**Robot floor track: one-page brief**

**Who and why**
- We are a start-up that puts small handling robots into circuit board factories. One robot should tend a whole row of machines, so it needs a straight floor track as a seventh axis.
- Our first users are waiting. The first track should run four months after the go-ahead, then 40 a year.

**Performance**
- Carries 150 kg: robot, tool and part
- Usable stroke at least 12 m
- 1.5 m/s top speed, 1.5 m/s² acceleration
- Returns to a station within 0.1 mm
- Lasts 15,000 km of running

**Space**
- Track 14.9 m long, ±0.1 m; items worked by hand may stand 300 mm beyond one end
- At most 750 mm wide on the floor; fixed bed at most 350 mm high
- Robot aside, nothing further than 500 mm from the centreline
- Nothing brought into the hall longer than 4.5 m or heavier than 400 kg

**Must fit**
- Robot base up to 300 mm square: four M16 on a 250 mm square, two 10 mm dowels, 500 to 700 mm above the floor
- Robot's lines: power 20 mm, signal 12 mm, air 8 mm, from a cabinet at one end
- Three-phase 220 V and 24 V from that cabinet

**Loads**
- Robot's tilting moment at its base, any direction: 1.75 kN m in work, 9.7 kN m in a power-off stop
- A runaway at top speed, with the drive still pushing, must end on the track without damage

**Site and safety**
- Dry indoor hall, fenced cell, dropped screws and dust
- Concrete floor, uneven by ±10 mm
- At both ends of the working stroke, 120 mm between moving parts and the track's fixed ends (ISO 13854, foot)
- Routine lubrication from one end, without walking the line

The designer's answer:

**What the length and the robot ask**

The robot's 150 kg is a small load; its moment is the large one. In a power-off stop, 9.7 kN m tilts the carriage, and guides, bed, feet and floor must all carry it wherever the carriage stands. The carriage itself will weigh about 135 kg and the moving chain with its lines up to 35 kg, so the drive speeds up about 320 kg. At 1.5 m/s² that takes 320 × 1.5 = 480 N, or some 580 N with an assumed 100 N of drag.

**Driving fourteen metres**

A ball screw loses at once. With a 45 mm core and 14 m between bearings it whirls near 28 rpm, which at 40 mm lead is 0.02 m/s. A 50 mm steel-cord belt has a stiffness of about 2 MN per unit strain. With two 14 m spans that is some 290 N/mm, so a 100 N change in drag moves the carriage 0.35 mm. A rack is equally stiff everywhere and grows by the metre.

I take a module 2 helical rack in fourteen 1 m lengths and a 30-tooth pinion, which gives 200 mm a turn. A 1.5 kW servo stands upright on the carriage over a 10:1 planetary reducer:

- Speed: 4,500 rpm / 10 × 200 mm = 1.5 m/s.
- Rated thrust: 4.77 N m × 10 × 0.9 / 0.0318 m = 1,350 N up to the servo's rated 3,000 rpm and, at 1.5 kW, still 900 N at top speed, against 580 N needed and some 80 N for its own rotor.
- Peak thrust: about 4,040 N, or 129 N m at the pinion; the reducer allows 300 N m.
- Tooth load on the overhung shaft at peak: about 4.3 kN across it and 1.4 kN along it, so the reducer is bought with taper rollers, for 5.5 kN radially.

The reducer sits in a milled cradle with slotted ears. Two push screws set the backlash.

**Where the cable chain lies**

Seven lines and an oil tube need a chain 166 mm wide. Laid beside a bed with the same guide spacing, its 188 mm tray would make the track 340 + 250 + 188 = 778 mm wide, over the limit. So the bed is two beams with an open trough between them. The chain lies in the trough, passes under the carriage, turns up behind it in a loop of 160 mm radius and ends on a bracket at the riser.

The loop runs on behind the carriage, so the bed continues 240 mm past the rail seats to house it. The length closes: 13,334 stroke + 640 carriage + 2 × (193 stop and buffer + 140 overtravel) + 60 foot room at the near end + 240 = 14,940 mm.

Once the upper run is longer than about 3 m, it sags and glides on the lower one. There the tray narrows to leave 5 mm of side play. The carriage must pass over the tray, so the wall guides only the lowest 12 mm of the gliding run, with a sloped lip above.

**A bed that comes through the door**

Three equal sections would be 4,980 mm long, so there are four: three of 3,900 and one of 3,240 mm. A long section weighs about 240 kg. Each has two 110 × 110 × 5 mm square tubes of S355, with cross members, a sheet deck and end flanges of S235. Sections meet on 12.7 mm flanges with six M12 screws and two 10 mm dowels, in ears outside the beams where a key reaches.

Tubes are not flat enough for rails. Flat bars are welded on top, and after stress relief they are milled and ground with a 4 mm shoulder. Rails and racks lie against these shoulders, so straightness comes from grinding and not from the fitter's eye. The bars are under 1 m long to suit the mill's travel, and a section is moved along from seat to seat.

**Guides under the robot's moment**

Two size 25 profile rails stand 420 mm apart, with four blocks 450 mm apart along the track. The robot's moment is hardest on one block when it tilts the carriage across a diagonal: each N m then adds √((1 / 0.84)² + (1 / 0.90)²) = 1.63 N. In a power-off stop that is 15.8 kN, plus about 0.9 kN of weight, against a static rating of about 36 kN. In work it is 2.9 + 0.9 = 3.8 kN. With a dynamic rating near 26 kN, (26 / 3.8)³ × 50 km gives roughly 16,000 km, even if that load never lets up.

The carriage plate is 25 mm steel, faced on both sides. Its top is only 275 mm above the floor, so a welded box riser lifts the robot's seat to 605 mm. The chain's lines enter the riser's back at the height of the upper run.

**Standing on an uneven floor**

A bed grouted along its whole length could not be realigned later. Instead, 38 M20 studs stand in anchored pads, and two nuts grip a welded lug on each. The nuts can go down 14 mm and up more than 30 mm. If one pair of feet, 590 mm apart, took the whole stop moment, each stud would see 9,700 / 0.59 = 16.4 kN plus weight. Whether the pads' two M12 anchors hold that pull isn't shown; it must be worked out for the site's concrete.

**Running off the end**

Overtravel sensors trip 140 mm before the buffers. At peak thrust the drive should stop in about 120 mm. If it does not, two hydraulic buffers at each end take over. The energy is 320 × 1.5² / 2 = 360 J, about 60 J in the rotor and 4,040 N × 0.05 m = 202 J of continued push. That is about 622 J against 2 × 400 J.

**Lines and oil**

The lines start at sealed sockets, an air union and an earth stud under the left beam, near the cabinet's end, and rise through glands in the deck. Motor and encoder cables run unbroken to the motor; the robot's lines end at outlets in the riser. A hand pump on the near end plate sends oil through the chain to a distributor, which feeds four blocks and a felt pinion on the rack.

**Making forty a year, the first one soon**

Forty tracks do not repay dies or patterns, and waiting for them would delay the first. Tubes and bars are sawn, thick plates plasma cut, thinner plates and sheets laser cut and, where needed, bent. Sheet pieces therefore keep to simple bends with holes on flat faces. Rails, racks, reducer, servo, chain, buffers and pump are bought.

**Assembly and upkeep**

Studs and pads go down first, then the sections are joined, levelled and anchored. The right rail is laid, the racks are set to pitch with a gauge rack and clocked from that rail, and the rack guard and left rail follow. Then come tray, carriage, drive, riser and chain, and last the stops, covers and end plates. The side covers unscrew from outside. The pinion guard draws out with the sensor bracket.

**Check against the brief**

- 150 kg, 1.5 m/s, 1.5 m/s²: met by calculation, 580 + 80 = 660 N against 900 N at top speed.
- Stroke: met, 13.33 m between limits.
- Repeatability 0.1 mm: to be tested. The reducer's 5 arcmin alone is 0.046 mm at the rack and the mesh adds play, so the controller is set to approach every station from one side.
- 15,000 km: to be tested. The guides' 16,000 km assumes the worst load all the time, but leaves out preload and the forces of speeding up and braking; rack and gliding chain have no figure yet. All three lives must be worked out from the robot's real duty before release.
- Length: met, 14.95 m over the end plates. The pump's lever reaches about 200 mm beyond when pulled.
- Width and height: met, 680 mm over the feet and 292 mm over the cover screws. The junction box reaches 440 mm from the centreline.
- Items brought in: met, 3,960 mm for the longest rail and about 240 kg for a section; the chain comes coiled.
- Robot seat, lines and supplies: met, 605 mm high with four M16 on a 250 mm square and two 10 mm dowels; the chain holds the 20, 12 and 8 mm lines and brings 220 V and 24 V.
- Robot's moments: to be tested. I estimate up to 220 MPa in the tube beside a foot in a power-off stop. This is the bed's thinnest margin: S235 would leave 235 / 220 = 1.07, too little under a robot that could tip, where about 1.5 is usual. The beams are therefore of S355 tube, which gives 355 / 220 = 1.61 and costs slightly more. As the 220 is an estimate, strain gauges beside a foot must still confirm it.
- Runaway without damage: to be tested; the energy is within the buffers' rating, but stops and reducer have yet to be calculated for the buffers' force.
- Dropped screws and dust: not yet met. Covers and guard shield rails and rack from above, but the chain's trough is open. A way to keep screws out of it, or to clear them, has to be designed and tested.
- Floor ±10 mm: met, the foot nuts go 14 mm down and more than 30 mm up.
- 120 mm gap: met, 140 mm at the buffers at both ends of the working stroke. If the near stops stood as close to the end of the rail seats as the far ones do, the sensor bracket would come within 69 mm of the end plate with the buffers pushed fully home, which could crush the foot of someone setting up inside the fence. The near stops, with their limit flag and the rail ends, therefore stand 60 mm further in: that leaves 69 + 60 = 129 mm. The flags' screws keep clear of the cross members under the deck.
- Lubrication from one end: met, the near end's pump feeds all four blocks and the felt pinion.
- First track in four months, then 40 a year: to be tested. Suppliers' delivery times and the shop's capacity must be asked for.

The tray guides the gliding chain less than chain makers advise. That stays open: the chain's maker must agree to it, or the guide must be made higher and the carriage raised to clear it. The racks are held by screw friction alone, without dowels: 13 kN for each against 4 kN of peak thrust. A safe step is missed: the covers are not for standing on, yet whoever services the robot will step on them and could fall. Their sheet and fixings must be worked out anew for a person's weight on the free edge; thicker sheet has to grow upward, as the carriage plate runs close beneath.

**The covers hold up the first track**

The model that follows still has the light covers. They can hurt someone, so the track is not released until they are changed.

design.py (build123d, millimetres) builds the pieces and their assembly, and ends with product, the parts list, where each made piece names the folder of its shop programs. Its other words: bodies: what moves as one, the first standing still; joins: how the copies of a body hold; joints: a tree, each at 0 in the pose drawn; holds_by: the pair that keeps a setting, or hand, or load; stops: copies that meet at the end of a range; couples: gears, screws, belts and cables; cables: drawn only; order: each copy with the way it comes from, and how far; show: about six seconds of the product at work; stands: false if it is held, hung or bolted down; mounted: what a wall, door or bench holds; carries: the load of its use; yearly: how many are made in a year; spec: the ratings, loads, sizes and flows of such a product; drives: what moves each axis; tools: tool points with their payload; unit: two parts of one bought reducer or screw. Part 1 of 4:

FILE: design.py
"""Floor travel track (seventh axis) for a robot of 150 kg: a welded bed in four sections, two profile rails
a helical rack, a servo carriage with the robot's riser, and a cable chain in an open trough."""
import math
from collections import namedtuple

from build123d import *


UP, DOWN, RIGHT, LEFT, FAR, NEAR = (0, 0, 1), (0, 0, -1), (1, 0, 0), (-1, 0, 0), (0, 1, 0), (0, -1, 0)
SIDES = (-1, 1)
CUT = Mode.SUBTRACT

# Stock sheet and plate
SHEET, THICK_SHEET, THIN_PLATE, END_T, WALL_T, PLATE, MID_PLATE, THICK_PLATE = 1.9, 3.04, 4.76, 6.35, 7.94, 12.7, 15.88, 19.05
COARSE_PITCH = {4: 0.7, 5: 0.8, 6: 1, 8: 1.25, 10: 1.5, 12: 1.75, 16: 2, 20: 2.5}
LEAD_IN = 0.5
PRESS = 0.03  # a hole that keeps an m6 dowel is reamed so much under size

# A row of like holes. kind: drill, tap, ream or counterbore; pitch: of a fine thread; sink: a countersink's diameter.
Holes = namedtuple("Holes", "kind d depth along points blind pitch sink", defaults=[False, None, None])


def grid(xs, ys, zs):
    return [(x, y, z) for x in xs for y in ys for z in zs]


def both(half, middle=0):
    return (middle - half, middle + half)


def square(bolt_circle):
    """The two coordinates of four holes that stand square on a bolt circle."""
    return both(bolt_circle / 2 * math.cos(math.radians(45)))


# ---------------------------------------------------------------- Bed
WIDTH, COVER_TOP = 500, 290
LONG, SHORT = 3900, 3240
SECTIONS = [(0, LONG), (LONG, LONG), (2 * LONG, LONG), (3 * LONG, SHORT)]  # start, length
LENGTH = sum(length for _, length in SECTIONS)
LOOP_ROOM = 240  # the bed runs on behind the far buffers and houses the chain's loop
RUN_END = LENGTH - LOOP_ROOM  # seats, rails and far stops count from here
RUN_START = 60  # near rails and stops count from here: a foot's gap stays at the end plate with the buffers pushed home
HALVES = [(y + k * length / 2, length / 2) for y, length in SECTIONS for k in range(2)]  # decks, trays, covers

BEAM, BEAM_TOP = 110, 190
BEAM_WALL, BEAM_R = 5, 8
BEAM_VENTS = [Holes("drill", 5, BEAM_WALL, UP, [(0, 600, -BEAM)])]  # two joint flanges shut a long beam; vent for the furnace
BEAM_X = WIDTH / 2 - SHEET - BEAM / 2
BEAM_BOTTOM = BEAM_TOP - BEAM
TROUGH_X = BEAM_X - BEAM / 2
DECK_TOP = 148  # welded from below, so that the tray lies flat
WELD_NUT_HOLE, WELD_NUT_H = 6, 5  # ISO 21670 M5
DECK_Z = DECK_TOP - THICK_SHEET
CROSS_W, CROSS_H, CROSS_WALL, CROSS_R = 80, 50, 3, 6
CROSS_HOLES = [Holes("drill", 5, CROSS_WALL, UP, [(0, 0, -CROSS_H / 2)])]  # vent

FLANGE_BOTTOM, FLANGE_STEP, FLANGE_WAIST, FLANGE_NOTCH, CORNER_R = 60, 90, 232, 138, 5
END_SCREW_X, END_SCREW_Z = 189, (80, 165)
END_FLANGE_EDGE = [(FLANGE_WAIST, FLANGE_BOTTOM), (FLANGE_WAIST, FLANGE_STEP), (WIDTH / 2, FLANGE_STEP), (WIDTH / 2, BEAM_TOP)]
END_FLANGE_HOLES = [Holes("tap", 8, PLATE, DOWN, grid(both(END_SCREW_X), END_SCREW_Z, [PLATE]))]

# Sections meet only on their faced flanges, which are screwed and dowelled by ears on the beams' open flanks
EAR_X, JOINT_X, JOINT_SCREW_Z, JOINT_DOWEL_Z = 284, 266, (78, 125, 172), 148
SET_BACK = 1  # at each end of a seat or deck
JOINT_FLANGE_EDGE = [(EAR_X, FLANGE_BOTTOM), (EAR_X, BEAM_TOP)]
JOINT_SCREWS = grid(both(JOINT_X), JOINT_SCREW_Z, [PLATE])
JOINT_DOWELS = grid(both(JOINT_X), [JOINT_DOWEL_Z], [PLATE])
FRONT_FLANGE_HOLES = [Holes("ream", 10 - PRESS, PLATE, DOWN, JOINT_DOWELS), Holes("tap", 12, PLATE, DOWN, JOINT_SCREWS)]
REAR_FLANGE_HOLES = [Holes("ream", 10, PLATE, DOWN, JOINT_DOWELS), Holes("drill", 13.5, PLATE, DOWN, JOINT_SCREWS)]

# ---------------------------------------------------------------- Feet
FOOT_FIRST, FOOT_PITCH, STUD_X = 220, 850, 295
STATIONS = [y + v for y, length in SECTIONS for v in range(FOOT_FIRST, length, FOOT_PITCH)]
FEET = [(side, y) for y in STATIONS for side in SIDES]
LUG_W, PAD_L, FOOT_OUT, FOOT_R = 100, 180, 45, 10
LUG_IN = 130  # from the stud inward
LUG_Z = BEAM_BOTTOM - THICK_PLATE
STUD_D, STUD_L, STUD_Z, STUD_END_D, STUD_END_L, STUD_CHAMFER, CENTRE_D = 20, 155, 0.5, 16, 18, 1.5, 6
STUD_KEY, STUD_KEY_L, STUD_PILOT, STUD_PILOT_L = 10, 10, 10.2, 14
FOOT_NUT_H = 18
JAM_NUT_H = 10  # locks and preloads the stud in its pad
ANCHOR_Y = 72  # the site's two M12 anchors are drilled and set through the pad, clear of lug and cover, once the bed is aligned
LUG_HOLES = [Holes("drill", 22, THICK_PLATE, DOWN, [(0, 0, THICK_PLATE)])]
PAD_HOLES = [Holes("tap", STUD_D, THICK_PLATE, DOWN, [(0, 0, THICK_PLATE)]),
             Holes("drill", 13.5, THICK_PLATE, DOWN, grid([0], both(ANCHOR_Y), [THICK_PLATE]))]

# ---------------------------------------------------------------- Guides: size 25 rails with square blocks
RAIL_X, SEAT_X, SEAT_H = 210, (-15, 20), 12
SEAT_L, END_SEAT_L = 900, 600  # seats are welded on in lengths that the mill's travel covers
SEAT_RUNS = [(y, min(length, RUN_END - y)) for y, length in SECTIONS]
SEAT_STARTS = [y + v for y, length in SEAT_RUNS for v in range(END_SEAT_L, length - END_SEAT_L, SEAT_L)]
END_SEAT_STARTS = [y + v for y, length in SEAT_RUNS for v in (0, length - END_SEAT_L)]
SHOULDER_H = 4  # both rails and the rack lie against shoulders that are ground in one setting with their seats
RAIL_Z = BEAM_TOP + SEAT_H
RAIL_W, RAIL_H, RAIL_PITCH, RAIL_COUNTERBORE = 23, 22, 60, 9
RAIL_INSET, RAIL_L = 180, 3960
RAIL_START, RAIL_END = RUN_START + RAIL_INSET, RUN_END - RAIL_INSET
SHORT_RAIL_L = RAIL_END - RAIL_START - 3 * RAIL_L
RAIL_SCREWS = grid(both(RAIL_X), range(RAIL_START + RAIL_PITCH // 2, RAIL_END, RAIL_PITCH),
                   [RAIL_Z + RAIL_H - RAIL_COUNTERBORE])
BLOCK_W, BLOCK_L, BLOCK_H, BLOCK_THREAD, BLOCK_NIPPLE_Z, NIPPLE_L = 48, 84, 40, 8, 30, 12
BLOCK_HOLE_X = BLOCK_HOLE_Y = both(35 / 2)

# ---------------------------------------------------------------- End stops
STOP_Y, STOP_L, STOP_W, STOP_H, STOP_FOOT, STOP_POST, STOP_R, STOP_SCREW_Y = 90, 90, 52, 84, 18, 22, 10, 30
STOP_REBATE_X, STOP_REBATE_H = RAIL_W / 2 - 0.5, SHOULDER_H + 0.5
# The buffers are hydraulic shock absorbers of 400 J. A pair takes 620 J at worst: 360 of the laden carriage and chain at top speed,
# 60 of the rotor and 200 of peak thrust over the stroke. Rails, rack, flags and chain outlast the stroke.
BUFFER_X, BUFFER_Z, BUFFER_REAR, BUFFER_D, BUFFER_L, BUFFER_STROKE = 8, 60, 4, 33, 124, 50
BUFFER_ROD_D, BUFFER_PISTON_D, BUFFER_PISTON_L, BUFFER_GUIDE, BUFFER_HEAD_D, BUFFER_HEAD_L, BUFFER_NUT_H = 10, 20, 10, 20, 24, 15, 8
BUFFER_TIP = BUFFER_REAR + BUFFER_L + BUFFER_STROKE + BUFFER_HEAD_L
STOP_HOLES = [Holes("drill", 11, STOP_FOOT, UP, grid([0], both(STOP_SCREW_Y), [0]))]
BUFFER_HOLES = [Holes("drill", BUFFER_D + 0.5, STOP_POST, NEAR, [(BUFFER_X, STOP_POST / 2, BUFFER_Z)])]
STOPS = [(side, y, way) for y, way in ((RUN_START + STOP_Y, 1), (RUN_END - STOP_Y, -1)) for side in SIDES]

# ---------------------------------------------------------------- Rack and pinion: module 2, helical
MODULE, PINION_TEETH, FELT_TEETH, FEED_PER_TURN, PRESSURE_ANGLE = 2, 30, 18, 200, 20
TOOTH_PITCH = FEED_PER_TURN / PINION_TEETH
HELIX = math.acos(math.pi * MODULE / TOOTH_PITCH)
FLANK_SLOPE = math.tan(math.radians(PRESSURE_ANGLE)) / math.cos(HELIX)
PINION_R, FELT_R = (teeth * TOOTH_PITCH / math.tau for teeth in (PINION_TEETH, FELT_TEETH))
# The racks slide 0.5 either way on their screws and are set to pitch with a gauge rack after the sections are joined.
# The eight screws of each hold 13 kN by friction, against 4 kN of peak thrust.
RACK, RACK_L, RACK_COUNT, RACK_START = 24, 1000, 14, 150
RACK_SEAT_X, RACK_SEAT_W, RACK_SEAT_H, RACK_SHOULDER_W = -170, 20, 25, 4
RACK_SEAT_L = 750
ODD_RACK_SEATS = [(0, 900), (2 * LONG - 900, 900), (2 * LONG, 850), (3 * LONG, 950)]  # start, length: one makes up each section
RACK_SEAT_STARTS = [sum(odd) + k * RACK_SEAT_L for odd, count in zip(ODD_RACK_SEATS, (8, 0, 4, 2)) for k in range(count)]
RACK_BACK = RACK_SEAT_X + RACK_SHOULDER_W
RACK_Z = BEAM_TOP + RACK_SEAT_H
RACK_HOLE_X, RACK_HOLE_PITCH, RACK_COUNTERBORE = 8, 125, 7
RACK_SCREW_Y = [RACK_HOLE_PITCH * (k + 0.5) for k in range(RACK_L // RACK_HOLE_PITCH)]
RACKS = [RACK_START + k * RACK_L for k in range(RACK_COUNT)]
RACK_SCREWS = [y + v for y in RACKS for v in RACK_SCREW_Y]
PITCH_LINE = RACK_BACK + RACK - MODULE
PINION_X, FELT_X = PITCH_LINE + PINION_R, PITCH_LINE + FELT_R
PINION_Z, PINION_FACE, PINION_L = RACK_Z + 1, 25, 37

# ---------------------------------------------------------------- Covers; a fold is the sheet's middle line in x and z
COVER_W, COVER_H = 64, 130
COVER_FOLD = [(-COVER_W, -SHEET / 2), (-SHEET / 2, -SHEET / 2), (-SHEET / 2, -COVER_H)]
COVER_SCREW_END, COVER_SCREW_Z = 175, 172
SPLICE_X, SPLICE_HOLE_X, SPLICE_HOLE_Y = 217, 16, 20
SPLICE_W, SPLICE_L = 50, 70
SPLICE_HOLES = [Holes("tap", 4, THIN_PLATE, DOWN, grid(both(SPLICE_HOLE_X), both(SPLICE_HOLE_Y), [THIN_PLATE]))]
SPLICES = [(side * SPLICE_X, y) for y, _ in HALVES[1:] for side in SIDES]
GUARD_TOP, GUARD_W, GUARD_H = 245, 28, 44
GUARD_FOLD = [(-SHEET / 2, -GUARD_H), (-SHEET / 2, -SHEET / 2), (GUARD_W, -SHEET / 2)]
GUARD_L, SHORT_GUARD_L, GUARD_SCREW_PITCH, GUARD_SCREW_Z = 1000, 750, 250, 209
GUARD_STARTS = [k * GUARD_L for k in range(12)]
SHORT_GUARD_STARTS = [len(GUARD_STARTS) * GUARD_L + k * SHORT_GUARD_L for k in range(3)]
GUARD_SCREWS = range(GUARD_SCREW_PITCH // 2, SHORT_GUARD_STARTS[-1] + SHORT_GUARD_L, GUARD_SCREW_PITCH)


def cover_screw_ys(length):
    return [COVER_SCREW_END + k * (length - 2 * COVER_SCREW_END) / 4 for k in range(5)]


COVER_SCREWS = [(side, y + v) for side in SIDES for y, length in HALVES for v in cover_screw_ys(length)]

# ---------------------------------------------------------------- Cable chain and its tray
CHAIN_X, CHAIN_W, CHAIN_H, CHAIN_PITCH, CHEEK, BAR_W, BAR_T = 43, 166, 70, 73, 7, 30, 7
CHAIN_R, SAG_R, LINKS = 160, 2200, 206  # radii of the loop and of the upper run's sag
CHAIN_BEND, CHAIN_BACK = 30, 2  # degrees that a link's stops allow, forward and back
STANDING_LINKS = 103  # these are hinged too, but never leave the tray and count as bed
CHAIN_END_L, CHAIN_SCREW_X, CHAIN_SCREW_Y, CHAIN_COUNTERBORE = 82.5, 78, (9, 33), 5
TRAY_FLOOR = DECK_TOP + SHEET
CHAIN_Z = TRAY_FLOOR + CHAIN_H / 2
UPPER_Z = CHAIN_Z + 2 * CHAIN_R
TRAY_W, TRAY_H, TRAY_LIP = 188, 84, 9
GLIDE_W = 175  # beyond the first tray, where the upper run glides: 5 of side play for cheeks of 14
TRAY_SCREW_X, TRAY_SCREW_END = 40, 120


def tray_fold(half):
    wall = ((GLIDE_W if half else TRAY_W) - SHEET) / 2
    side = [(wall, SHEET / 2), (wall, TRAY_H), ((TRAY_W - SHEET) / 2 + TRAY_LIP, TRAY_H + TRAY_LIP)]
    return [(-x, z) for x, z in reversed(side)] + side


def tray_screws(length, x, z):
    return grid(both(TRAY_SCREW_X, x), (TRAY_SCREW_END, length - TRAY_SCREW_END), [z])


TRAY_SCREWS = [(x, y + v, z) for y, length in HALVES for x, v, z in tray_screws(length, CHAIN_X, TRAY_FLOOR)]

# The lines in the chain: diameter, place across it, and where they rise through the deck
Lead = namedtuple("Lead", "d x y")
FIRST_FEED = 17  # the chain's pin under which the first line comes up
LEADS = [Lead(d, x, CHAIN_END_L + pin * CHAIN_PITCH)
         for pin, (d, x) in enumerate(((11, 53), (6, 39), (20, 20), (8, 1), (12, -14), (6, -41), (8, -53)), FIRST_FEED)]
POWER, EARTH, ROBOT_POWER, AIR, ROBOT_SIGNAL, SIGNAL, ENCODER = LEADS
OIL = Lead(6, -28, 340)
GLAND_D, GLAND_THREAD, GLAND_L, LOCK_NUT_H, GLAND_PLAY = 20, 11, 26, 5, 0.5  # M20 x 1.5
SMALL_GLAND_D, LARGE_GLAND_D, SENSOR_LEAD_D = 12, 32, 4.5  # M12 x 1.5, M32 x 1.5
SOCKET_PLATE_X, SOCKET_PLATE_L, SOCKET_PLATE_H, SOCKET_Z = -215, 500, 62, 46
SOCKET_THREAD, BACK_SHELL_L = 16, 46


def entry_hole(lead):
    """Diameter of the hole for a line's gland or socket."""
    return (LARGE_GLAND_D if lead is ROBOT_POWER else GLAND_D) + GLAND_PLAY


# ---------------------------------------------------------------- End plates and oil pump
END_BOTTOM, END_WAIST, NOTCH_W, NOTCH_Z = 50, 234, 186, 146
PUMP_X, PUMP_Z, PUMP_W, PUMP_DEPTH, PUMP_BOTTOM, PUMP_TOP, PUMP_BACK = -118, 201, 78, 78, -60, 67, 4.5
PUMP_HOLE_X, PUMP_HOLE_Z, PUMP_CAP_D = 47.5, 50, 65
PUMP_MIDDLE = -PUMP_BACK - PUMP_DEPTH / 2
PUMP_OUTLET_Z, ELBOW_OUT, ELBOW_DOWN = -29, 11, 22
LEVER_PIVOT, LEVER_L, LEVER_LEAN, GRIP_L, LEVER_SWING = (0, -100, -60), 126, 3, 54, 40
END_PLATE_HOLES = [Holes("tap", 6, END_T, DOWN, grid(both(PUMP_HOLE_X, PUMP_X), both(PUMP_HOLE_Z, PUMP_Z), [END_T]))]

# ---------------------------------------------------------------- Carriage; its y counts from the plate's near end
CARRIAGE_Y = 13050
CARRIAGE_L, CARRIAGE_W, CARRIAGE_T = 640, 484, 25
SPACER_W, SPACER_L, SPACER_T, SPACER_LIP, SPACER_DOWEL_Y, BLOCK_END = 60, 80, 8, 5, 30, 95
CARRIAGE_Z = RAIL_Z + BLOCK_H + SPACER_T
CARRIAGE_TOP = CARRIAGE_Z + CARRIAGE_T
BLOCKS = [(x, y, turn) for y, turn in ((BLOCK_END, 0), (CARRIAGE_L - BLOCK_END, 180)) for x in both(RAIL_X)]
BLOCK_SCREWS = [(x + u, y + v, CARRIAGE_T) for x, y, _ in BLOCKS for u in BLOCK_HOLE_X for v in BLOCK_HOLE_Y]
BLOCK_COUNTERBORE = 10
# The rail beside the rack is the master: its blocks' spacers are dowelled, the others settle to their rail before they are tightened
SPACER_DOWELS = [(x, v, CARRIAGE_T) for x, y, _ in BLOCKS if x < 0 for v in both(SPACER_DOWEL_Y, y)]
TRAVEL = (RUN_START + BUFFER_TIP - CARRIAGE_Y, RUN_END - BUFFER_TIP - CARRIAGE_L - CARRIAGE_Y)

# Drive: reducer of frame 90 and servo of flange 100
DRIVE_Y, SHAFT_D, SHAFT_L, SHAFT_SHOULDER = 140, 22, 48, 12
DRIVE_Z = PINION_Z + PINION_L + SHAFT_SHOULDER  # the reducer's mounting face
KEY, KEY_L, KEY_DEPTH, KEY_Z = 6, 28, 3.5, -30  # DIN 6885 A
REDUCER_FRAME, REDUCER_D, REDUCER_PILOT, REDUCER_CIRCLE, REDUCER_L = 90, 88, 80, 100, 118
RING_Z, RING_H, PLANET_Z, PLANET_H, HUB_SCREW = 40, 32, 50, 19, (13.5, -6, 102)
TAPER_BORE, TAPER_D, TAPER_W, TAPER_CUP, TAPER_Z = 30, 55, 17, 13, 2  # output bearings 32006 X, back to back
STAGE_MODULE, SUN_TEETH, PLANET_TEETH = 0.7, 12, 48
RING_TEETH = SUN_TEETH + 2 * PLANET_TEETH
RATIO = 1 + RING_TEETH / SUN_TEETH
PLANET_ORBIT = STAGE_MODULE * (SUN_TEETH + PLANET_TEETH) / 2
PLANETS = [(PLANET_ORBIT * math.cos(k * math.tau / 3), PLANET_ORBIT * math.sin(k * math.tau / 3)) for k in range(3)]
MOTOR_FRAME, MOTOR_PILOT, MOTOR_CIRCLE, MOTOR_SHAFT_D, MOTOR_SHAFT_L, MOTOR_FLANGE, MOTOR_L = 100, 95, 115, 19, 40, 12, 168
MOTOR_Z = DRIVE_Z + REDUCER_L
MOTOR_SOCKET_X, MOTOR_SOCKET_Y, MOTOR_SOCKET_Z, PLUG_L = 68, 16, (107, 143), 56
MOTOR_TORQUE, MOTOR_PEAK, MOTOR_RPM, EFFICIENCY = 4.77, 14.3, 4500, 0.9
TOP_SPEED, ACCELERATION = MOTOR_RPM / 60 / RATIO * FEED_PER_TURN, 1500
END_WASHER_D, END_WASHER_T, END_WASHER_BORE = 32, 4, 8.5

# The reducer's cradle slides toward the rack to set the backlash
CRADLE_W, CRADLE_L, CRADLE_BODY, CRADLE_GAP, CRADLE_FLOOR, CRADLE_EAR = 100, 170, 112, 92, 10, 15
CRADLE_SEAT = CARRIAGE_TOP - DRIVE_Z
CRADLE_TOP = CRADLE_SEAT + CRADLE_EAR
CRADLE_SLOTS, SLOT_W, SLOT_PLAY = grid(both(32), both(72), [0]), 9, 2
CRADLE_HOLES = [Holes("drill", 6.6, CRADLE_FLOOR, UP, grid(square(REDUCER_CIRCLE), square(REDUCER_CIRCLE), [-CRADLE_FLOOR]))]
PUSH_W, PUSH_L, PUSH_H, PUSH_GAP, PUSH_SCREW_Y, PUSH_SCREW_Z, PUSH_HOLD_Y = 16, 164, 20, 8, 70, 9, 35
PUSH_X = PINION_X + CRADLE_W / 2 + PUSH_GAP + PUSH_W / 2
PUSH_HOLES = [Holes("drill", 9, PUSH_H, DOWN, grid([0], both(PUSH_HOLD_Y), [PUSH_H])),
              Holes("tap", 6, PUSH_W, LEFT, grid([PUSH_W / 2], both(PUSH_SCREW_Y), [PUSH_SCREW_Z]))]

# Lubrication
FELT_Y, FELT_HUB_D = 25, 18
AXLE_D, AXLE_L, AXLE_THREAD_D, AXLE_THREAD_L, AXLE_HEAD_D, AXLE_HEAD_L, AXLE_HEX = 13.95, 34.2, 10, 14, 19, 6, 17
AXLE_RELIEF_D, AXLE_RELIEF_L, AXLE_OIL_D, AXLE_OIL_Z, AXLE_OIL_DEPTH = 8.4, 3.15, 4, -21, 37
OIL_PITCH = 1  # M10 x 1, the thread of the oil fittings; axle and elbow share one hole and are set in sealant
AXLE_HOLES = [Holes("drill", 2, AXLE_D / 2 - 1, LEFT, [(AXLE_D / 2, 0, AXLE_OIL_Z)])]
MANIFOLD_X, MANIFOLD_Y, MANIFOLD_L, MANIFOLD_W, MANIFOLD_SCREW_X, MANIFOLD_PORT_Z = 95, 140, 116, 20, 51, 7
MANIFOLD_PORTS = (-36, -14, 14, 36)
OIL_HOLE_Y, OIL_HOLE_D = 232, 24

# Sensors and their flags
SENSOR_X, SENSOR_PITCH, SENSOR_Y, SENSOR_GAP, SENSOR_L, SENSOR_NUT_H = -102, 24, -60, 2, 60, 4
SENSOR_LANES = [SENSOR_X + k * SENSOR_PITCH for k in (-1, 0, 1)]  # near limit, home, far limit
SENSOR_BRACKET_W, SENSOR_SHELF_Z, SENSOR_SCREW_X = 76, 194, 12
SENSOR_SCREW_Z = CARRIAGE_Z + CARRIAGE_T / 2
SENSOR_FOLD = [(SENSOR_Y - 14, THIN_PLATE / 2), (-THIN_PLATE / 2, THIN_PLATE / 2), (-THIN_PLATE / 2, CARRIAGE_TOP - SENSOR_SHELF_Z)]
FLAG_W, FLAG_H, HOME_GAP = 16, 12, 40
SENSOR_Z = DECK_TOP + FLAG_H + SENSOR_GAP
OVERTRAVEL = 140  # from limit to buffer; from top speed the drive stops the laden carriage in 120, with 10 ms of delay
FLAG_L = OVERTRAVEL + BUFFER_STROKE + 16
FLAG_SCREWS = (50, FLAG_L - 12)  # their weld nuts clear the cross members under all three flags
NEAR_TRIP = CARRIAGE_Y + TRAVEL[0] + SENSOR_Y + OVERTRAVEL
FAR_TRIP = CARRIAGE_Y + TRAVEL[1] + SENSOR_Y - OVERTRAVEL
FLAGS = list(zip(SENSOR_LANES, (NEAR_TRIP, FAR_TRIP - HOME_GAP, FAR_TRIP), (-1, 1, 1)))
FLAG_SCREW_SPOTS = [(x, y + way * v) for x, y, way in FLAGS for v in FLAG_SCREWS]

# Pinion guard: a pan on the sensor bracket that draws out with it, and a fixed end that backs its far corner
PAN_L, PAN_Z, PAN_H, PAN_OPEN_X, PAN_WALL_X = 212, 194, 52, -145, -68
PAN_FOLD = [(PAN_OPEN_X, THIN_PLATE / 2), (PAN_WALL_X - THIN_PLATE / 2, THIN_PLATE / 2), (PAN_WALL_X - THIN_PLATE / 2, PAN_H)]
GUARD_END_X, GUARD_END_Y, GUARD_END_W, GUARD_END_FOOT, GUARD_END_SCREW_X, GUARD_END_SCREW_Y = -107.5, PAN_L - 7, 65, 34, 12, 22
GUARD_END_FOLD = [(THICK_SHEET / 2, PAN_Z + THIN_PLATE + 2 - CARRIAGE_Z), (THICK_SHEET / 2, -THICK_SHEET / 2), (GUARD_END_FOOT, -THICK_SHEET / 2)]

# Riser and robot plate
RISER_W, ROBOT_PLATE_W, ROBOT_PLATE_T, ROBOT_TOP = 280, 540, 25, 605
RISER_Y, RISER_L, ROBOT_PLATE_L = 415, 270, 320
RISER_RIM, RISER_FOOT_L, RISER_FOOT_T, RISER_TOP_T, PLATE_R = 10, 350, 15.4, 15.4, 10
WALL_Z = CARRIAGE_TOP + RISER_FOOT_T
ROBOT_PLATE_Z = ROBOT_TOP - ROBOT_PLATE_T
WALL_TOP = ROBOT_PLATE_Z - RISER_TOP_T
RISER_FRONT, RISER_BACK = both(RISER_L / 2, RISER_Y)
FOOT_WINDOW, TOP_WINDOW, WINDOW_R = (230, 220), (190, 180), 20
RISER_SCREW_X, RISER_SCREW_Y = (-120, -40, 40, 120), 158
TOP_SCREW_X, TOP_SCREW_Y, TOP_SCREW_SPREAD, TOP_COUNTERBORE = 113, 108, 75, 13
RISER_DOWELS = [(-80, -RISER_SCREW_Y), (-80, RISER_SCREW_Y)]
ROBOT_SQUARE, ROBOT_BORE = 250, 60
EYE_X, HOOD_X, HOOD_W, HOOD_FOOT, HOOD_L, HOOD_ANGLE = -255, 233, 100, 35, 85, 18
HOOD_FOLD = [(-HOOD_L * math.cos(math.radians(HOOD_ANGLE)), THIN_PLATE / 2 + HOOD_L * math.sin(math.radians(HOOD_ANGLE))),
             (0, THIN_PLATE / 2), (HOOD_FOOT, THIN_PLATE / 2)]
HOOD_SCREW_X, HOOD_SCREW_Y, OUTLET_X, OUTLET_W, OUTLET_L = 22, 35, 185, 40, 80
RISER_FOOT_HOLES = [Holes("drill", 13.5, RISER_FOOT_T, DOWN, grid(RISER_SCREW_X, both(RISER_SCREW_Y), [RISER_FOOT_T])),
                    Holes("ream", 8, RISER_FOOT_T, DOWN, [(x, y, RISER_FOOT_T) for x, y in RISER_DOWELS])]
TOP_SCREWS = (grid(both(TOP_SCREW_X), both(TOP_SCREW_SPREAD), [ROBOT_PLATE_T])
              + grid(both(TOP_SCREW_SPREAD), both(TOP_SCREW_Y), [ROBOT_PLATE_T]))
RISER_TOP_HOLES = [Holes("tap", 12, RISER_TOP_T, DOWN, [(x, y, RISER_TOP_T) for x, y, _ in TOP_SCREWS]),
                   Holes("ream", 8 - PRESS, RISER_TOP_T, DOWN, grid(both(TOP_SCREW_X), [0], [RISER_TOP_T]))]
ROBOT_PLATE_HOLES = [
    Holes("drill", 13.5, ROBOT_PLATE_T, DOWN, TOP_SCREWS),
    Holes("counterbore", 20, TOP_COUNTERBORE, DOWN, TOP_SCREWS),
    Holes("ream", 8, ROBOT_PLATE_T, DOWN, grid(both(TOP_SCREW_X), [0], [ROBOT_PLATE_T])),
    Holes("ream", 10, ROBOT_PLATE_T, DOWN, grid([0], both(ROBOT_SQUARE / 2), [ROBOT_PLATE_T])),
    Holes("tap", 16, ROBOT_PLATE_T, DOWN, grid(both(ROBOT_SQUARE / 2), both(ROBOT_SQUARE / 2), [ROBOT_PLATE_T])),
    Holes("tap", 10, ROBOT_PLATE_T, DOWN, [(EYE_X, 0, ROBOT_PLATE_T)])]
HOOD_SEAT_HOLES = [Holes("tap", 6, ROBOT_PLATE_T, DOWN, grid(both(HOOD_X + HOOD_SCREW_X), both(HOOD_SCREW_Y), [ROBOT_PLATE_T]))]  # either side
TOOLING_HOLES = [Holes("drill", 6.6, CARRIAGE_T, DOWN, grid(both(RAIL_X), (20, CARRIAGE_L / 2, CARRIAGE_L - 20), [CARRIAGE_T]))]
DRIVE_WINDOW, DRIVE_WINDOW_R, DRIVE_WINDOW_X = (114, 120), 7, PINION_X + 3
BUNDLE_X, GROMMET_Z, GROMMET_HOLE, CLIP_Y, CLIP_Z, CLIP_T, CLIP_SCREW_X = 22, 338, 20, 95, 7, 2, 16  # sensor leads
GROMMETS = [(x, GROMMET_Z, 0) for x in (BUNDLE_X, MANIFOLD_X)]
# (x, z) of the sockets in the riser's front at which the robot is plugged in
ROBOT_PORTS = {ROBOT_POWER: (CHAIN_X + ROBOT_POWER.x, UPPER_Z), ROBOT_SIGNAL: (6, UPPER_Z), AIR: (28, UPPER_Z + 36)}
CARRIAGE_HOLES = [
    Holes("drill", 6.6, CARRIAGE_T, DOWN, BLOCK_SCREWS),
    Holes("counterbore", 11, BLOCK_COUNTERBORE, DOWN, BLOCK_SCREWS),
    Holes("drill", OIL_HOLE_D, CARRIAGE_T, DOWN, grid(both(RAIL_X), [OIL_HOLE_Y], [CARRIAGE_T])),
    Holes("tap", 8, CARRIAGE_T, DOWN, [(PINION_X + x, DRIVE_Y + y, CARRIAGE_T) for x, y, _ in CRADLE_SLOTS]
          + grid([PUSH_X], both(PUSH_HOLD_Y, DRIVE_Y), [CARRIAGE_T])),
    Holes("tap", 12, CARRIAGE_T, DOWN, grid(RISER_SCREW_X, both(RISER_SCREW_Y, RISER_Y), [CARRIAGE_T])),
    Holes("tap", AXLE_THREAD_D, CARRIAGE_T, DOWN, [(FELT_X, FELT_Y, CARRIAGE_T)], pitch=OIL_PITCH),
    Holes("tap", 6, CARRIAGE_T, DOWN, grid(both(MANIFOLD_SCREW_X, MANIFOLD_X), [MANIFOLD_Y], [CARRIAGE_T])
          + grid(both(GUARD_END_SCREW_X, GUARD_END_X), [GUARD_END_Y + GUARD_END_SCREW_Y], [CARRIAGE_T])
          + [(BUNDLE_X + CLIP_SCREW_X, CLIP_Y, CARRIAGE_T)]),
    Holes("ream", 6 - PRESS, CARRIAGE_T, DOWN, SPACER_DOWELS),
    Holes("ream", 8 - PRESS, CARRIAGE_T, DOWN, [(x, RISER_Y + y, CARRIAGE_T) for x, y in RISER_DOWELS])]
CARRIAGE_END_HOLES = [Holes("tap", 6, 15, FAR, grid(both(SENSOR_SCREW_X, SENSOR_X), [0], [CARRIAGE_T / 2]), True)]

# Towing bracket and cable clamp
TOW_W, TOW_L, TOW_H, TOW_R, TOW_SCREW_X, TOW_SCREW_Z = 176, 94, 70, 12, 60, -48
TOW_Z = UPPER_Z - CHAIN_H / 2
TOW_FOLD = [(WALL_T / 2, -TOW_H), (WALL_T / 2, -WALL_T / 2), (TOW_L, -WALL_T / 2)]
TOW_END_Y, CLAMP_Y, CLAMP_L, CLAMP_T = 50, 30, 174, 15
TOW_HOLES = [Holes("tap", 5, WALL_T, DOWN, grid([CLAMP_Y, *(TOW_END_Y + v for v in CHAIN_SCREW_Y)], both(CHAIN_SCREW_X), [0]))]
CABLE_SQUEEZE, TUBE_SQUEEZE = 0.5, 0.15  # by which the groove in each half is shallow
CLAMP_SCREWS = grid(both(CHAIN_SCREW_X), [-CHAIN_H / 2], [0])
CLAMP_HOLES = [Holes("drill", 5.5, CHAIN_H / 2, FAR, CLAMP_SCREWS), Holes("counterbore", 9.5, CHAIN_COUNTERBORE, FAR, CLAMP_SCREWS)]
TOW_PIN_Y = CARRIAGE_Y + RISER_BACK + TOW_END_Y + CHAIN_END_L

# Junction box on the riser's right, for the 24 V wiring and the earth
BOX_W, BOX_H, BOX_Z = 300, 250, 450
BOX_DEPTH, BOX_WALL, BOX_LID, BOX_POST = 150, 1.5, 3, 18
BOX_SCREWS = [(y, z) for y in both(40) for z in both(105)]
BOX_EARTH, LUG_T, LUG_REACH = (-40, -60), 1, 12  # bonds box and carriage, on bare metal
BOX_GLAND_Y = (43, 3)
SIGNAL_ENTRY, EARTH_ENTRY = (BOX_GLAND_Y[0], -20), (BOX_GLAND_Y[0], UPPER_Z - BOX_Z)
SENSOR_ENTRIES = [(BOX_GLAND_Y[0], -60), (BOX_GLAND_Y[1], -20), (BOX_GLAND_Y[1], -60)]
LID_SCREWS = [(x, z) for x in both(BOX_W / 2 - BOX_POST / 2, BOX_W / 2) for z in both(BOX_H / 2 - BOX_POST / 2)]
TERMINAL_X, TERMINAL_W, TERMINAL_SCREW_Z, BOSS_H = 150, 70, 100, 10
TERMINAL_Y = BOX_DEPTH / 2 - BOX_WALL - BOSS_H


# ================================================================ Features
def slab(xs, ys, zs, mode=Mode.ADD):
    """A box between two values on each axis."""
    with Locations((min(xs), min(ys), min(zs))):
        Box(*(max(v) - min(v) for v in (xs, ys, zs)), align=Align.MIN, mode=mode)


def rod(d, length, points, along=UP, mode=Mode.ADD):
    """Cylinders that start at the points."""
    with Locations(*[Plane(p, z_dir=along) for p in points]):
        Cylinder(d / 2, length, align=(Align.CENTER, Align.CENTER, Align.MIN), mode=mode)


def disc(d, z0, z1, mode=Mode.ADD):
    rod(d, z1 - z0, [(0, 0, z0)], mode=mode)


def turned(*profile, mode=Mode.ADD):
    """A profile of (radius, z), revolved about z."""
    with BuildSketch(Plane.XZ) as section:
        Polygon(*profile, align=None)
    revolve(section.sketch, Axis.Z, mode=mode)


def hexagon(flats, z0, z1, mode=Mode.ADD):
    with BuildSketch(Plane.XY.offset(z0)) as section:
        RegularPolygon(flats / 2, 6, major_radius=False)
    extrude(section.sketch, z1 - z0, mode=mode)


def rounded(size, r, z0, z1, at=(0, 0), mode=Mode.ADD):
    """An upright prism with round corners."""
    with BuildSketch(Plane.XY.offset(z0)) as section, Locations(at):
        RectangleRounded(*size, r)
    extrude(section.sketch, z1 - z0, mode=mode)


def folded(fold, t, y0, y1, r=None):
    """Sheet along y, bent with the inside radius r, or one thickness."""
    with BuildSketch(Plane.XZ.offset(-y0)) as section:
        with BuildLine():
            FilletPolyline(*fold, radius=(r or t) + t / 2)
        trace(line_width=t)
    extrude(section.sketch, y1 - y0, dir=FAR)


def pilot(row):
    """Diameter and full depth of the drill that starts a hole."""
    if row.kind == "tap":
        pitch = row.pitch or COARSE_PITCH[row.d]
        return round(row.d - pitch + 0.01, 1), row.depth + 3 * pitch * row.blind
    return round(row.d - 0.2 * (row.kind == "ream"), 1), row.depth


def mouth(row):
    """Diameter of a hole's countersink or lead-in, if it has one."""
    return row.d + 2 * LEAD_IN if row.kind == "ream" else row.sink


def drill_point(d):
    return d / 2 / math.tan(math.radians(118 / 2))


def cut_holes(table):
    for row in table:
        rod(row.d, row.depth, row.points, row.along, CUT)
        if row.blind:
            d, depth = pilot(row)
            rod(d, depth, row.points, row.along, CUT)
            with Locations(*[Plane(p, z_dir=row.along).offset(depth) for p in row.points]):
                Cone(d / 2, 0, drill_point(d), align=(Align.CENTER, Align.CENTER, Align.MIN), mode=CUT)
        if mouth(row):
            with Locations(*[Plane(p, z_dir=row.along) for p in row.points]):
                Cone(mouth(row) / 2, row.d / 2, (mouth(row) - row.d) / 2, align=(Align.CENTER, Align.CENTER, Align.MIN), mode=CUT)


def gear_outline(teeth, r, tip, root, backlash, slope, turn=0):
    """Involute teeth on the pitch radius r; one of them points along the angle turn (radians)."""
    base = r / math.hypot(1, slope)

    def point(radius, k, flank):
        roll = math.sqrt(max((radius / base) ** 2 - 1, 0))
        half = math.pi / (2 * teeth) - backlash / (2 * r) + slope - math.atan(slope) - roll + math.atan(roll)
        angle = turn + k * math.tau / teeth + flank * half
        return radius * math.cos(angle), radius * math.sin(angle)

    low = max(base, r - root)
    with BuildSketch() as outline:
        with BuildLine():
            for k in range(teeth):
                for flank in SIDES:
                    ThreePointArc(*(point(radius, k, flank) for radius in (low, r, r + tip)))
                    if low > r - root:
                        Line(point(r - root, k, flank), point(low, k, flank))
                Line(point(r + tip, k, -1), point(r + tip, k, 1))
                Line(point(r - root, k, 1), point(r - root, k + 1, -1))
        make_face()
    return outline.sketch


def rack_wheel(teeth, r, y):
    """Helical teeth that stand in mesh with the rack at y."""
    gap = (RACK_START + (PINION_Z - RACK_Z - RACK / 2) * math.tan(HELIX) - y) % TOOTH_PITCH
    outline = gear_outline(teeth, r, MODULE, 1.25 * MODULE, 0.08, FLANK_SLOPE, math.pi - gap / r)
    twist = -math.degrees(PINION_FACE * math.tan(HELIX) / r)
    add(Solid.extrude_linear_with_rotation(outline.face(), (0, 0, 0), (0, 0, PINION_FACE), twist))


def stage_wheel(teeth, z0, z1, turn=0, mode=Mode.ADD):
    """Spur teeth of the planetary stage; cut away, they leave the ring's."""
    tip, root, backlash = (1.25, 0.8, -0.08) if mode == CUT else (0.8, 1.25, 0.08)
    outline = gear_outline(teeth, STAGE_MODULE * teeth / 2, tip * STAGE_MODULE, root * STAGE_MODULE, backlash,
                           math.tan(math.radians(PRESSURE_ANGLE)), turn)
    extrude(Pos(0, 0, z0) * outline, z1 - z0, dir=UP, mode=mode)


# ================================================================ Bed weldment
def seat_holes(length, x, z, depth, start=0):
    """Tapped through seat and beam: the size 25 rail's pattern, and a stop block's wherever a section may end."""
    spots = sorted({y + v for y in (STOP_Y, RUN_START + STOP_Y) for v in both(STOP_SCREW_Y)})  # far and near stops
    stops = [start + y for v in spots for y in (v, length - v)]
    rail = Holes("tap", 6, depth, DOWN, grid([x], range(start + RAIL_PITCH // 2, start + length, RAIL_PITCH), [z]))
    return [rail] if length == SEAT_L else [rail, Holes("tap", 10, depth, DOWN, grid([x], stops, [z]))]


def beam_holes(length, before=0, behind=0):
    """before, behind: how far the beam runs on past its rail seats."""
    cover = [y + v for y in (0, length / 2) for v in cover_screw_ys(length / 2)]
    return [*seat_holes(length - before - behind, RAIL_X - BEAM_X, 0, BEAM_WALL, before),
            Holes("tap", 4, BEAM_WALL, LEFT, grid([BEAM / 2], cover, [COVER_SCREW_Z - BEAM_TOP]))]


def make_beam(length=LONG, vents=BEAM_VENTS, **bare):
    with BuildPart() as part:
        with BuildSketch(Plane.XZ.offset(-PLATE)), Locations((0, -BEAM / 2)):
            RectangleRounded(BEAM, BEAM, BEAM_R)
            RectangleRounded(BEAM - 2 * BEAM_WALL, BEAM - 2 * BEAM_WALL, BEAM_R - BEAM_WALL, mode=CUT)
        extrude(amount=length - 2 * PLATE, dir=FAR)
        cut_holes(vents + beam_holes(length, **bare))
    return part.part


def make_short_beam():
    return make_beam(SHORT, vents=[], behind=LOOP_ROOM)


def make_short_left_beam():
    return make_beam(SHORT, vents=[], before=LOOP_ROOM)


def make_rail_seat(length=SEAT_L):
    with BuildPart() as part:
        slab(SEAT_X, (SET_BACK, length - SET_BACK), (0, SEAT_H + SHOULDER_H))
        slab((SEAT_X[0], RAIL_W / 2), (0, length), (SEAT_H, SEAT_H + SHOULDER_H), CUT)
        cut_holes(seat_holes(length, 0, SEAT_H, SEAT_H))
    return part.part


def make_short_rail_seat():
    return make_rail_seat(END_SEAT_L)


def rack_seat_holes(start, length):
    screws, guards = ([y - start for y in ys if 0 < y - start < length] for ys in (RACK_SCREWS, GUARD_SCREWS))
    return [Holes("tap", 6, 16, DOWN, grid([RACK_SHOULDER_W + RACK_HOLE_X], screws, [RACK_SEAT_H]), True),
            Holes("tap", 4, 9, RIGHT, grid([0], guards, [GUARD_SCREW_Z - BEAM_TOP]), True)]


def make_rack_seat(start=RACK_SEAT_STARTS[0], length=RACK_SEAT_L):
    with BuildPart() as part:
        slab((0, RACK_SEAT_W), (SET_BACK, length - SET_BACK), (0, RACK_SEAT_H + SHOULDER_H))
        slab((RACK_SHOULDER_W, RACK_SEAT_W), (0, length), (RACK_SEAT_H, RACK_SEAT_H + SHOULDER_H), CUT)
        cut_holes(rack_seat_holes(start, length))
    return part.part


def make_first_rack_seat():
    return make_rack_seat(*ODD_RACK_SEATS[0])


def make_second_rack_seat():
    return make_rack_seat(*ODD_RACK_SEATS[1])


def make_third_rack_seat():
    return make_rack_seat(*ODD_RACK_SEATS[2])


def make_fourth_rack_seat():
    return make_rack_seat(*ODD_RACK_SEATS[3])


def make_cross_member():
    with BuildPart() as part:
        with BuildSketch(Plane.YZ):
            RectangleRounded(CROSS_W, CROSS_H, CROSS_R)
            RectangleRounded(CROSS_W - 2 * CROSS_WALL, CROSS_H - 2 * CROSS_WALL, CROSS_R - CROSS_WALL, mode=CUT)
        extrude(amount=TROUGH_X, both=True)
        cut_holes(CROSS_HOLES)
    return part.part


def make_end_flange(edge=END_FLANGE_EDGE, holes=END_FLANGE_HOLES):
    half = [*edge, (TROUGH_X + 2, BEAM_TOP), (TROUGH_X + 2, FLANGE_NOTCH)]
    with BuildPart() as part:
        with BuildSketch() as outline:
            Polygon(*half, *[(-x, z) for x, z in reversed(half)], align=None)
            fillet(outline.vertices(), CORNER_R)
        extrude(amount=PLATE)
        cut_holes(holes)
    return part.part


def make_front_flange():
    return make_end_flange(JOINT_FLANGE_EDGE, FRONT_FLANGE_HOLES)


def make_rear_flange():
    return make_end_flange(JOINT_FLANGE_EDGE, REAR_FLANGE_HOLES)


def deck_holes(half):
    start, length = HALVES[half]
    chain = grid(both(CHAIN_SCREW_X, CHAIN_X), CHAIN_SCREW_Y, [THICK_SHEET]) if start == 0 else []
    flags = [(x, y - start, THICK_SHEET) for x, y in FLAG_SCREW_SPOTS if 0 < y - start < length]
    return [Holes("drill", WELD_NUT_HOLE, THICK_SHEET, DOWN, tray_screws(length, CHAIN_X, THICK_SHEET) + chain + flags)]


WELD_NUTS = [(half, x, start + y) for half, (start, _) in enumerate(HALVES) for x, y, _ in deck_holes(half)[0].points]


def make_deck(half=1):
    with BuildPart() as part:
        slab(both(TROUGH_X), (SET_BACK, HALVES[half][1] - SET_BACK), (0, THICK_SHEET))
        cut_holes(deck_holes(half))
        if half == 0:
            for lead in LEADS:
                rod(entry_hole(lead), THICK_SHEET, [(CHAIN_X + lead.x, lead.y, 0)], mode=CUT)
    return part.part


def make_feed_deck():
    return make_deck(0)


def make_short_deck():
    return make_deck(-1)


def make_socket_plate():
    with BuildPart() as part:
        with BuildSketch() as outline:
            Rectangle(SOCKET_PLATE_L, SOCKET_PLATE_H, align=(Align.CENTER, Align.MAX))
            fillet(outline.vertices().group_by(Axis.Y)[0], PLATE_R)
            for lead in LEADS:
                with Locations((lead.y - AIR.y, SOCKET_Z - BEAM_BOTTOM)):
                    Circle((6.6 if lead is EARTH else entry_hole(lead)) / 2, mode=CUT)
        extrude(amount=THIN_PLATE)
    return part.part


def make_lug():
    with BuildPart() as part:
        slab((-LUG_IN, FOOT_OUT), both(LUG_W / 2), (0, THICK_PLATE))
        fillet(part.edges().filter_by(Axis.Z).group_by(Axis.X)[-1], FOOT_R)
        cut_holes(LUG_HOLES)
    return part.part


# ================================================================ Feet, stops and sheet metal
def make_floor_pad():
    with BuildPart() as part:
        slab(both(FOOT_OUT), both(PAD_L / 2), (0, THICK_PLATE))
        fillet(part.edges().filter_by(Axis.Z), FOOT_R)
        cut_holes(PAD_HOLES)
    return part.part


def spanner_flats(flats, d, z0, z1):
    """Six flats, milled on a round of diameter d."""
    with BuildSketch(Plane.XY.offset(z0)) as waste:
        Circle(d)
        RegularPolygon(flats / 2, 6, major_radius=False, mode=CUT)
    extrude(waste.sketch, z1 - z0, mode=CUT)


def make_levelling_stud():
    r, end, centre, shoulder = STUD_D / 2, STUD_END_D / 2, CENTRE_D / 2, STUD_L - STUD_END_L
    bore, floor = STUD_PILOT / 2, STUD_L - STUD_PILOT_L
    with BuildPart() as part:
        turned((0, centre * math.sqrt(3)), (centre, 0), (r - STUD_CHAMFER, 0), (r, STUD_CHAMFER), (r, shoulder - (r - end)), (end, shoulder),
               (end, STUD_L - 1), (end - 1, STUD_L), (bore, STUD_L), (bore, floor), (0, floor - drill_point(STUD_PILOT)))
        hexagon(STUD_KEY, STUD_L - STUD_KEY_L, STUD_L, CUT)
    return part.part


def make_stop_block():
    half = [(STOP_L / 2, 0), (STOP_L / 2, STOP_FOOT), (STOP_POST / 2, STOP_FOOT), (STOP_POST / 2, STOP_H)]
    with BuildPart() as part:
        with BuildSketch(Plane.YZ.offset(BUFFER_X)) as outline:
            Polygon(*half, *[(-y, z) for y, z in reversed(half)], align=None)
            fillet([v for v in outline.vertices() if abs(v.X) < STOP_POST and v.Y < STOP_H / 2], STOP_R)
            chamfer(outline.vertices().group_by(Axis.Y)[-1], 2)
        extrude(amount=STOP_W / 2, both=True)
        slab((STOP_REBATE_X, STOP_W), both(STOP_L / 2), (0, STOP_REBATE_H), CUT)
        cut_holes(STOP_HOLES + BUFFER_HOLES)
    return part.part


def cover_holes(length, near=True, far=True):
    ends = [SPLICE_HOLE_Y] * near + [length - SPLICE_HOLE_Y] * far
    return [Holes("drill", 5, SHEET, LEFT, grid([0], cover_screw_ys(length), [COVER_SCREW_Z - COVER_TOP])),
            Holes("drill", 4.5, SHEET, DOWN, grid(both(SPLICE_HOLE_X, SPLICE_X - WIDTH / 2), ends, [0]))]

COVER_NOTCH = (PLATE + 15, BEAM_TOP + 1 - COVER_TOP + COVER_H)  # clears a flange and its screws at either end


def make_cover(length=LONG / 2, **spliced):
    with BuildPart() as part:
        folded(COVER_FOLD, SHEET, 0, length)
        for y in (0, length):
            slab((-SHEET, 0), both(COVER_NOTCH[0], y), (-COVER_H, COVER_NOTCH[1] - COVER_H), CUT)
        cut_holes(cover_holes(length, **spliced))
    return part.part


def make_first_left_cover():
    return make_cover(far=False)


def make_first_right_cover():
    return make_cover(near=False)


def make_short_cover():
    return make_cover(SHORT / 2)


def make_cover_splice():
    with BuildPart() as part:
        rounded((SPLICE_W, SPLICE_L), 3, 0, THIN_PLATE)
        cut_holes(SPLICE_HOLES)
    return part.part


def guard_holes(length):
    return [Holes("drill", 4.5, SHEET, LEFT, grid([0], [y for y in GUARD_SCREWS if y < length], [GUARD_SCREW_Z - GUARD_TOP]))]


def make_rack_guard(length=GUARD_L):
    with BuildPart() as part:
        folded(GUARD_FOLD, SHEET, 0, length)
        cut_holes(guard_holes(length))
    return part.part


def make_short_rack_guard():
    return make_rack_guard(SHORT_GUARD_L)


def tray_holes(half):
    feed = [Holes("drill", 5.5, SHEET, UP, grid(both(CHAIN_SCREW_X), CHAIN_SCREW_Y, [0])),
            *[Holes("drill", entry_hole(lead), SHEET, UP, [(lead.x, lead.y, 0)]) for lead in LEADS]]
    return [Holes("drill", 6, SHEET, UP, tray_screws(HALVES[half][1], 0, 0)), *(feed if half == 0 else [])]


def make_tray(half=1):
    with BuildPart() as part:
        folded(tray_fold(half), SHEET, 0, HALVES[half][1])
        cut_holes(tray_holes(half))
    return part.part


def make_feed_tray():
    return make_tray(0)


def make_short_tray():
    return make_tray(-1)


def make_end_plate(near=True):
    half = [(END_WAIST, END_BOTTOM), (END_WAIST, BEAM_TOP), (WIDTH / 2, BEAM_TOP), (WIDTH / 2, COVER_TOP)]
    with BuildPart() as part:
        with BuildSketch() as outline:
            Polygon(*half, *[(-x, z) for x, z in reversed(half)], align=None)
            if near:
                with Locations((CHAIN_X, NOTCH_Z)):
                    Rectangle(NOTCH_W, COVER_TOP, align=(Align.CENTER, Align.MIN), mode=CUT)
            fillet(outline.vertices(), CORNER_R)
        extrude(amount=END_T)
        rod(9, END_T, grid(both(END_SCREW_X), END_SCREW_Z, [0]), mode=CUT)
        if near:
            cut_holes(END_PLATE_HOLES)
    return part.part


def make_far_end_plate():
    return make_end_plate(near=False)  # shuts the trough behind the chain's loop


FLAG_HOLES = [Holes("drill", 5.5, FLAG_H, DOWN, grid(FLAG_SCREWS, [0], [FLAG_H]), sink=11.2)]  # ISO 10642 M5


def make_flag():
    with BuildPart() as part:
        slab((0, FLAG_L), both(FLAG_W / 2), (0, FLAG_H))
        cut_holes(FLAG_HOLES)
    return part.part


# ================================================================ Carriage
def make_carriage_plate():
    with BuildPart() as part:
        rounded((CARRIAGE_W, CARRIAGE_L), 2, 0, CARRIAGE_T, (0, CARRIAGE_L / 2))
        rounded(DRIVE_WINDOW, DRIVE_WINDOW_R, 0, CARRIAGE_T, (DRIVE_WINDOW_X, DRIVE_Y), CUT)
        rounded(FOOT_WINDOW, WINDOW_R, 0, CARRIAGE_T, (0, RISER_Y), CUT)
        cut_holes(CARRIAGE_HOLES + TOOLING_HOLES + CARRIAGE_END_HOLES)
    return part.part


SPACER_HOLES = [Holes("drill", 6.6, SPACER_T, DOWN, grid(BLOCK_HOLE_X, BLOCK_HOLE_Y, [SPACER_T])),  # size 25 square block
                Holes("ream", 6, SPACER_T, DOWN, grid([0], both(SPACER_DOWEL_Y), [SPACER_T]))]


def make_spacer():
    """Its lip lies against the guide block's reference edge."""
    with BuildPart() as part:
        slab(both(SPACER_W / 2), both(SPACER_L / 2), (-SPACER_LIP, SPACER_T))
        slab((-BLOCK_W / 2, SPACER_W / 2), both(SPACER_L / 2), (-SPACER_LIP, 0), CUT)
        cut_holes(SPACER_HOLES)
    return part.part


def make_reducer_cradle():
    with BuildPart() as part:
        slab(both(CRADLE_W / 2), both(CRADLE_L / 2), (CRADLE_SEAT, CRADLE_TOP))
        slab(both(CRADLE_W / 2), both(CRADLE_BODY / 2), (-CRADLE_FLOOR, CRADLE_SEAT))
        slab(both(CRADLE_W / 2), both(CRADLE_GAP / 2), (0, CRADLE_TOP), CUT)
        r = REDUCER_PILOT / 2  # H7, for the pilot of a frame 90 reducer
        turned((0, -CRADLE_FLOOR), (r, -CRADLE_FLOOR), (r, -LEAD_IN), (r + LEAD_IN, 0), (0, 0), mode=CUT)
        with BuildSketch(Plane.XY.offset(CRADLE_SEAT)), Locations(*CRADLE_SLOTS):
            SlotCenterToCenter(2 * SLOT_PLAY, SLOT_W)
        extrude(amount=CRADLE_EAR, mode=CUT)
        cut_holes(CRADLE_HOLES)
    return part.part


def make_push_bar():
    with BuildPart() as part:
        slab(both(PUSH_W / 2), both(PUSH_L / 2), (0, PUSH_H))
        cut_holes(PUSH_HOLES)
    return part.part


def make_end_washer():
    r = END_WASHER_D / 2
    with BuildPart() as part:
        turned((END_WASHER_BORE / 2, 0), (r, 0), (r, END_WASHER_T - 1), (r - 1, END_WASHER_T), (END_WASHER_BORE / 2, END_WASHER_T))
    return part.part


def make_felt_axle():
    thread, oil, floor = AXLE_THREAD_D / 2, AXLE_OIL_D / 2, AXLE_THREAD_L - AXLE_OIL_DEPTH
    with BuildPart() as part:
        turned((0, -AXLE_L - AXLE_HEAD_L), (AXLE_HEAD_D / 2, -AXLE_L - AXLE_HEAD_L), (AXLE_HEAD_D / 2, -AXLE_L), (AXLE_D / 2, -AXLE_L),
               (AXLE_D / 2, -LEAD_IN), (AXLE_D / 2 - LEAD_IN, 0), (AXLE_RELIEF_D / 2, 0), (AXLE_RELIEF_D / 2, AXLE_RELIEF_L),
               (thread, AXLE_RELIEF_L), (thread, AXLE_THREAD_L - 1), (thread - 1, AXLE_THREAD_L), (oil, AXLE_THREAD_L),
               (oil, floor), (0, floor - drill_point(AXLE_OIL_D)))
        spanner_flats(AXLE_HEX, AXLE_HEAD_D, -AXLE_L - AXLE_HEAD_L, -AXLE_L)
        cut_holes(AXLE_HOLES)
    return part.part


SENSOR_BRACKET_HOLES = [Holes("drill", 12.5, THIN_PLATE, UP, [(SENSOR_Y, x - SENSOR_X, 0) for x in SENSOR_LANES]),  # M12 sensors
                        Holes("drill", 6.6, THIN_PLATE, LEFT, grid([0], both(SENSOR_SCREW_X), [SENSOR_SCREW_Z - SENSOR_SHELF_Z]))]


def make_sensor_bracket():
    with BuildPart() as part:
        folded(SENSOR_FOLD, THIN_PLATE, *both(SENSOR_BRACKET_W / 2))
        cut_holes(SENSOR_BRACKET_HOLES)
    return part.part


def make_pinion_guard():
    with BuildPart() as part:
        folded(PAN_FOLD, SHEET, 0, PAN_L)
    return part.part


GUARD_END_HOLES = [Holes("drill", 6.6, THICK_SHEET, DOWN, grid([GUARD_END_SCREW_Y], both(GUARD_END_SCREW_X), [0]))]


def make_guard_end():
    with BuildPart() as part:
        folded(GUARD_END_FOLD, THICK_SHEET, *both(GUARD_END_W / 2))
        cut_holes(GUARD_END_HOLES)
    return part.part


def make_riser_foot():
    with BuildPart() as part:
        rounded((RISER_W + 2 * RISER_RIM, RISER_FOOT_L), PLATE_R, 0, RISER_FOOT_T)
        rounded(FOOT_WINDOW, WINDOW_R, 0, RISER_FOOT_T, mode=CUT)
        cut_holes(RISER_FOOT_HOLES)
    return part.part


def make_riser_top():
    with BuildPart() as part:
        rounded((RISER_W - 2, RISER_L + 2 * RISER_RIM), PLATE_R, 0, RISER_TOP_T)
        rounded(TOP_WINDOW, WINDOW_R, 0, RISER_TOP_T, mode=CUT)
        cut_holes(RISER_TOP_HOLES)
    return part.part


MOTOR_LEAD_X = PINION_X + MOTOR_SOCKET_X
RISER_BACK_HOLES = [Holes("tap", 8, WALL_T, DOWN, grid((CHAIN_X, *both(TOW_SCREW_X, CHAIN_X)), [TOW_Z + TOW_SCREW_Z], [WALL_T]))]
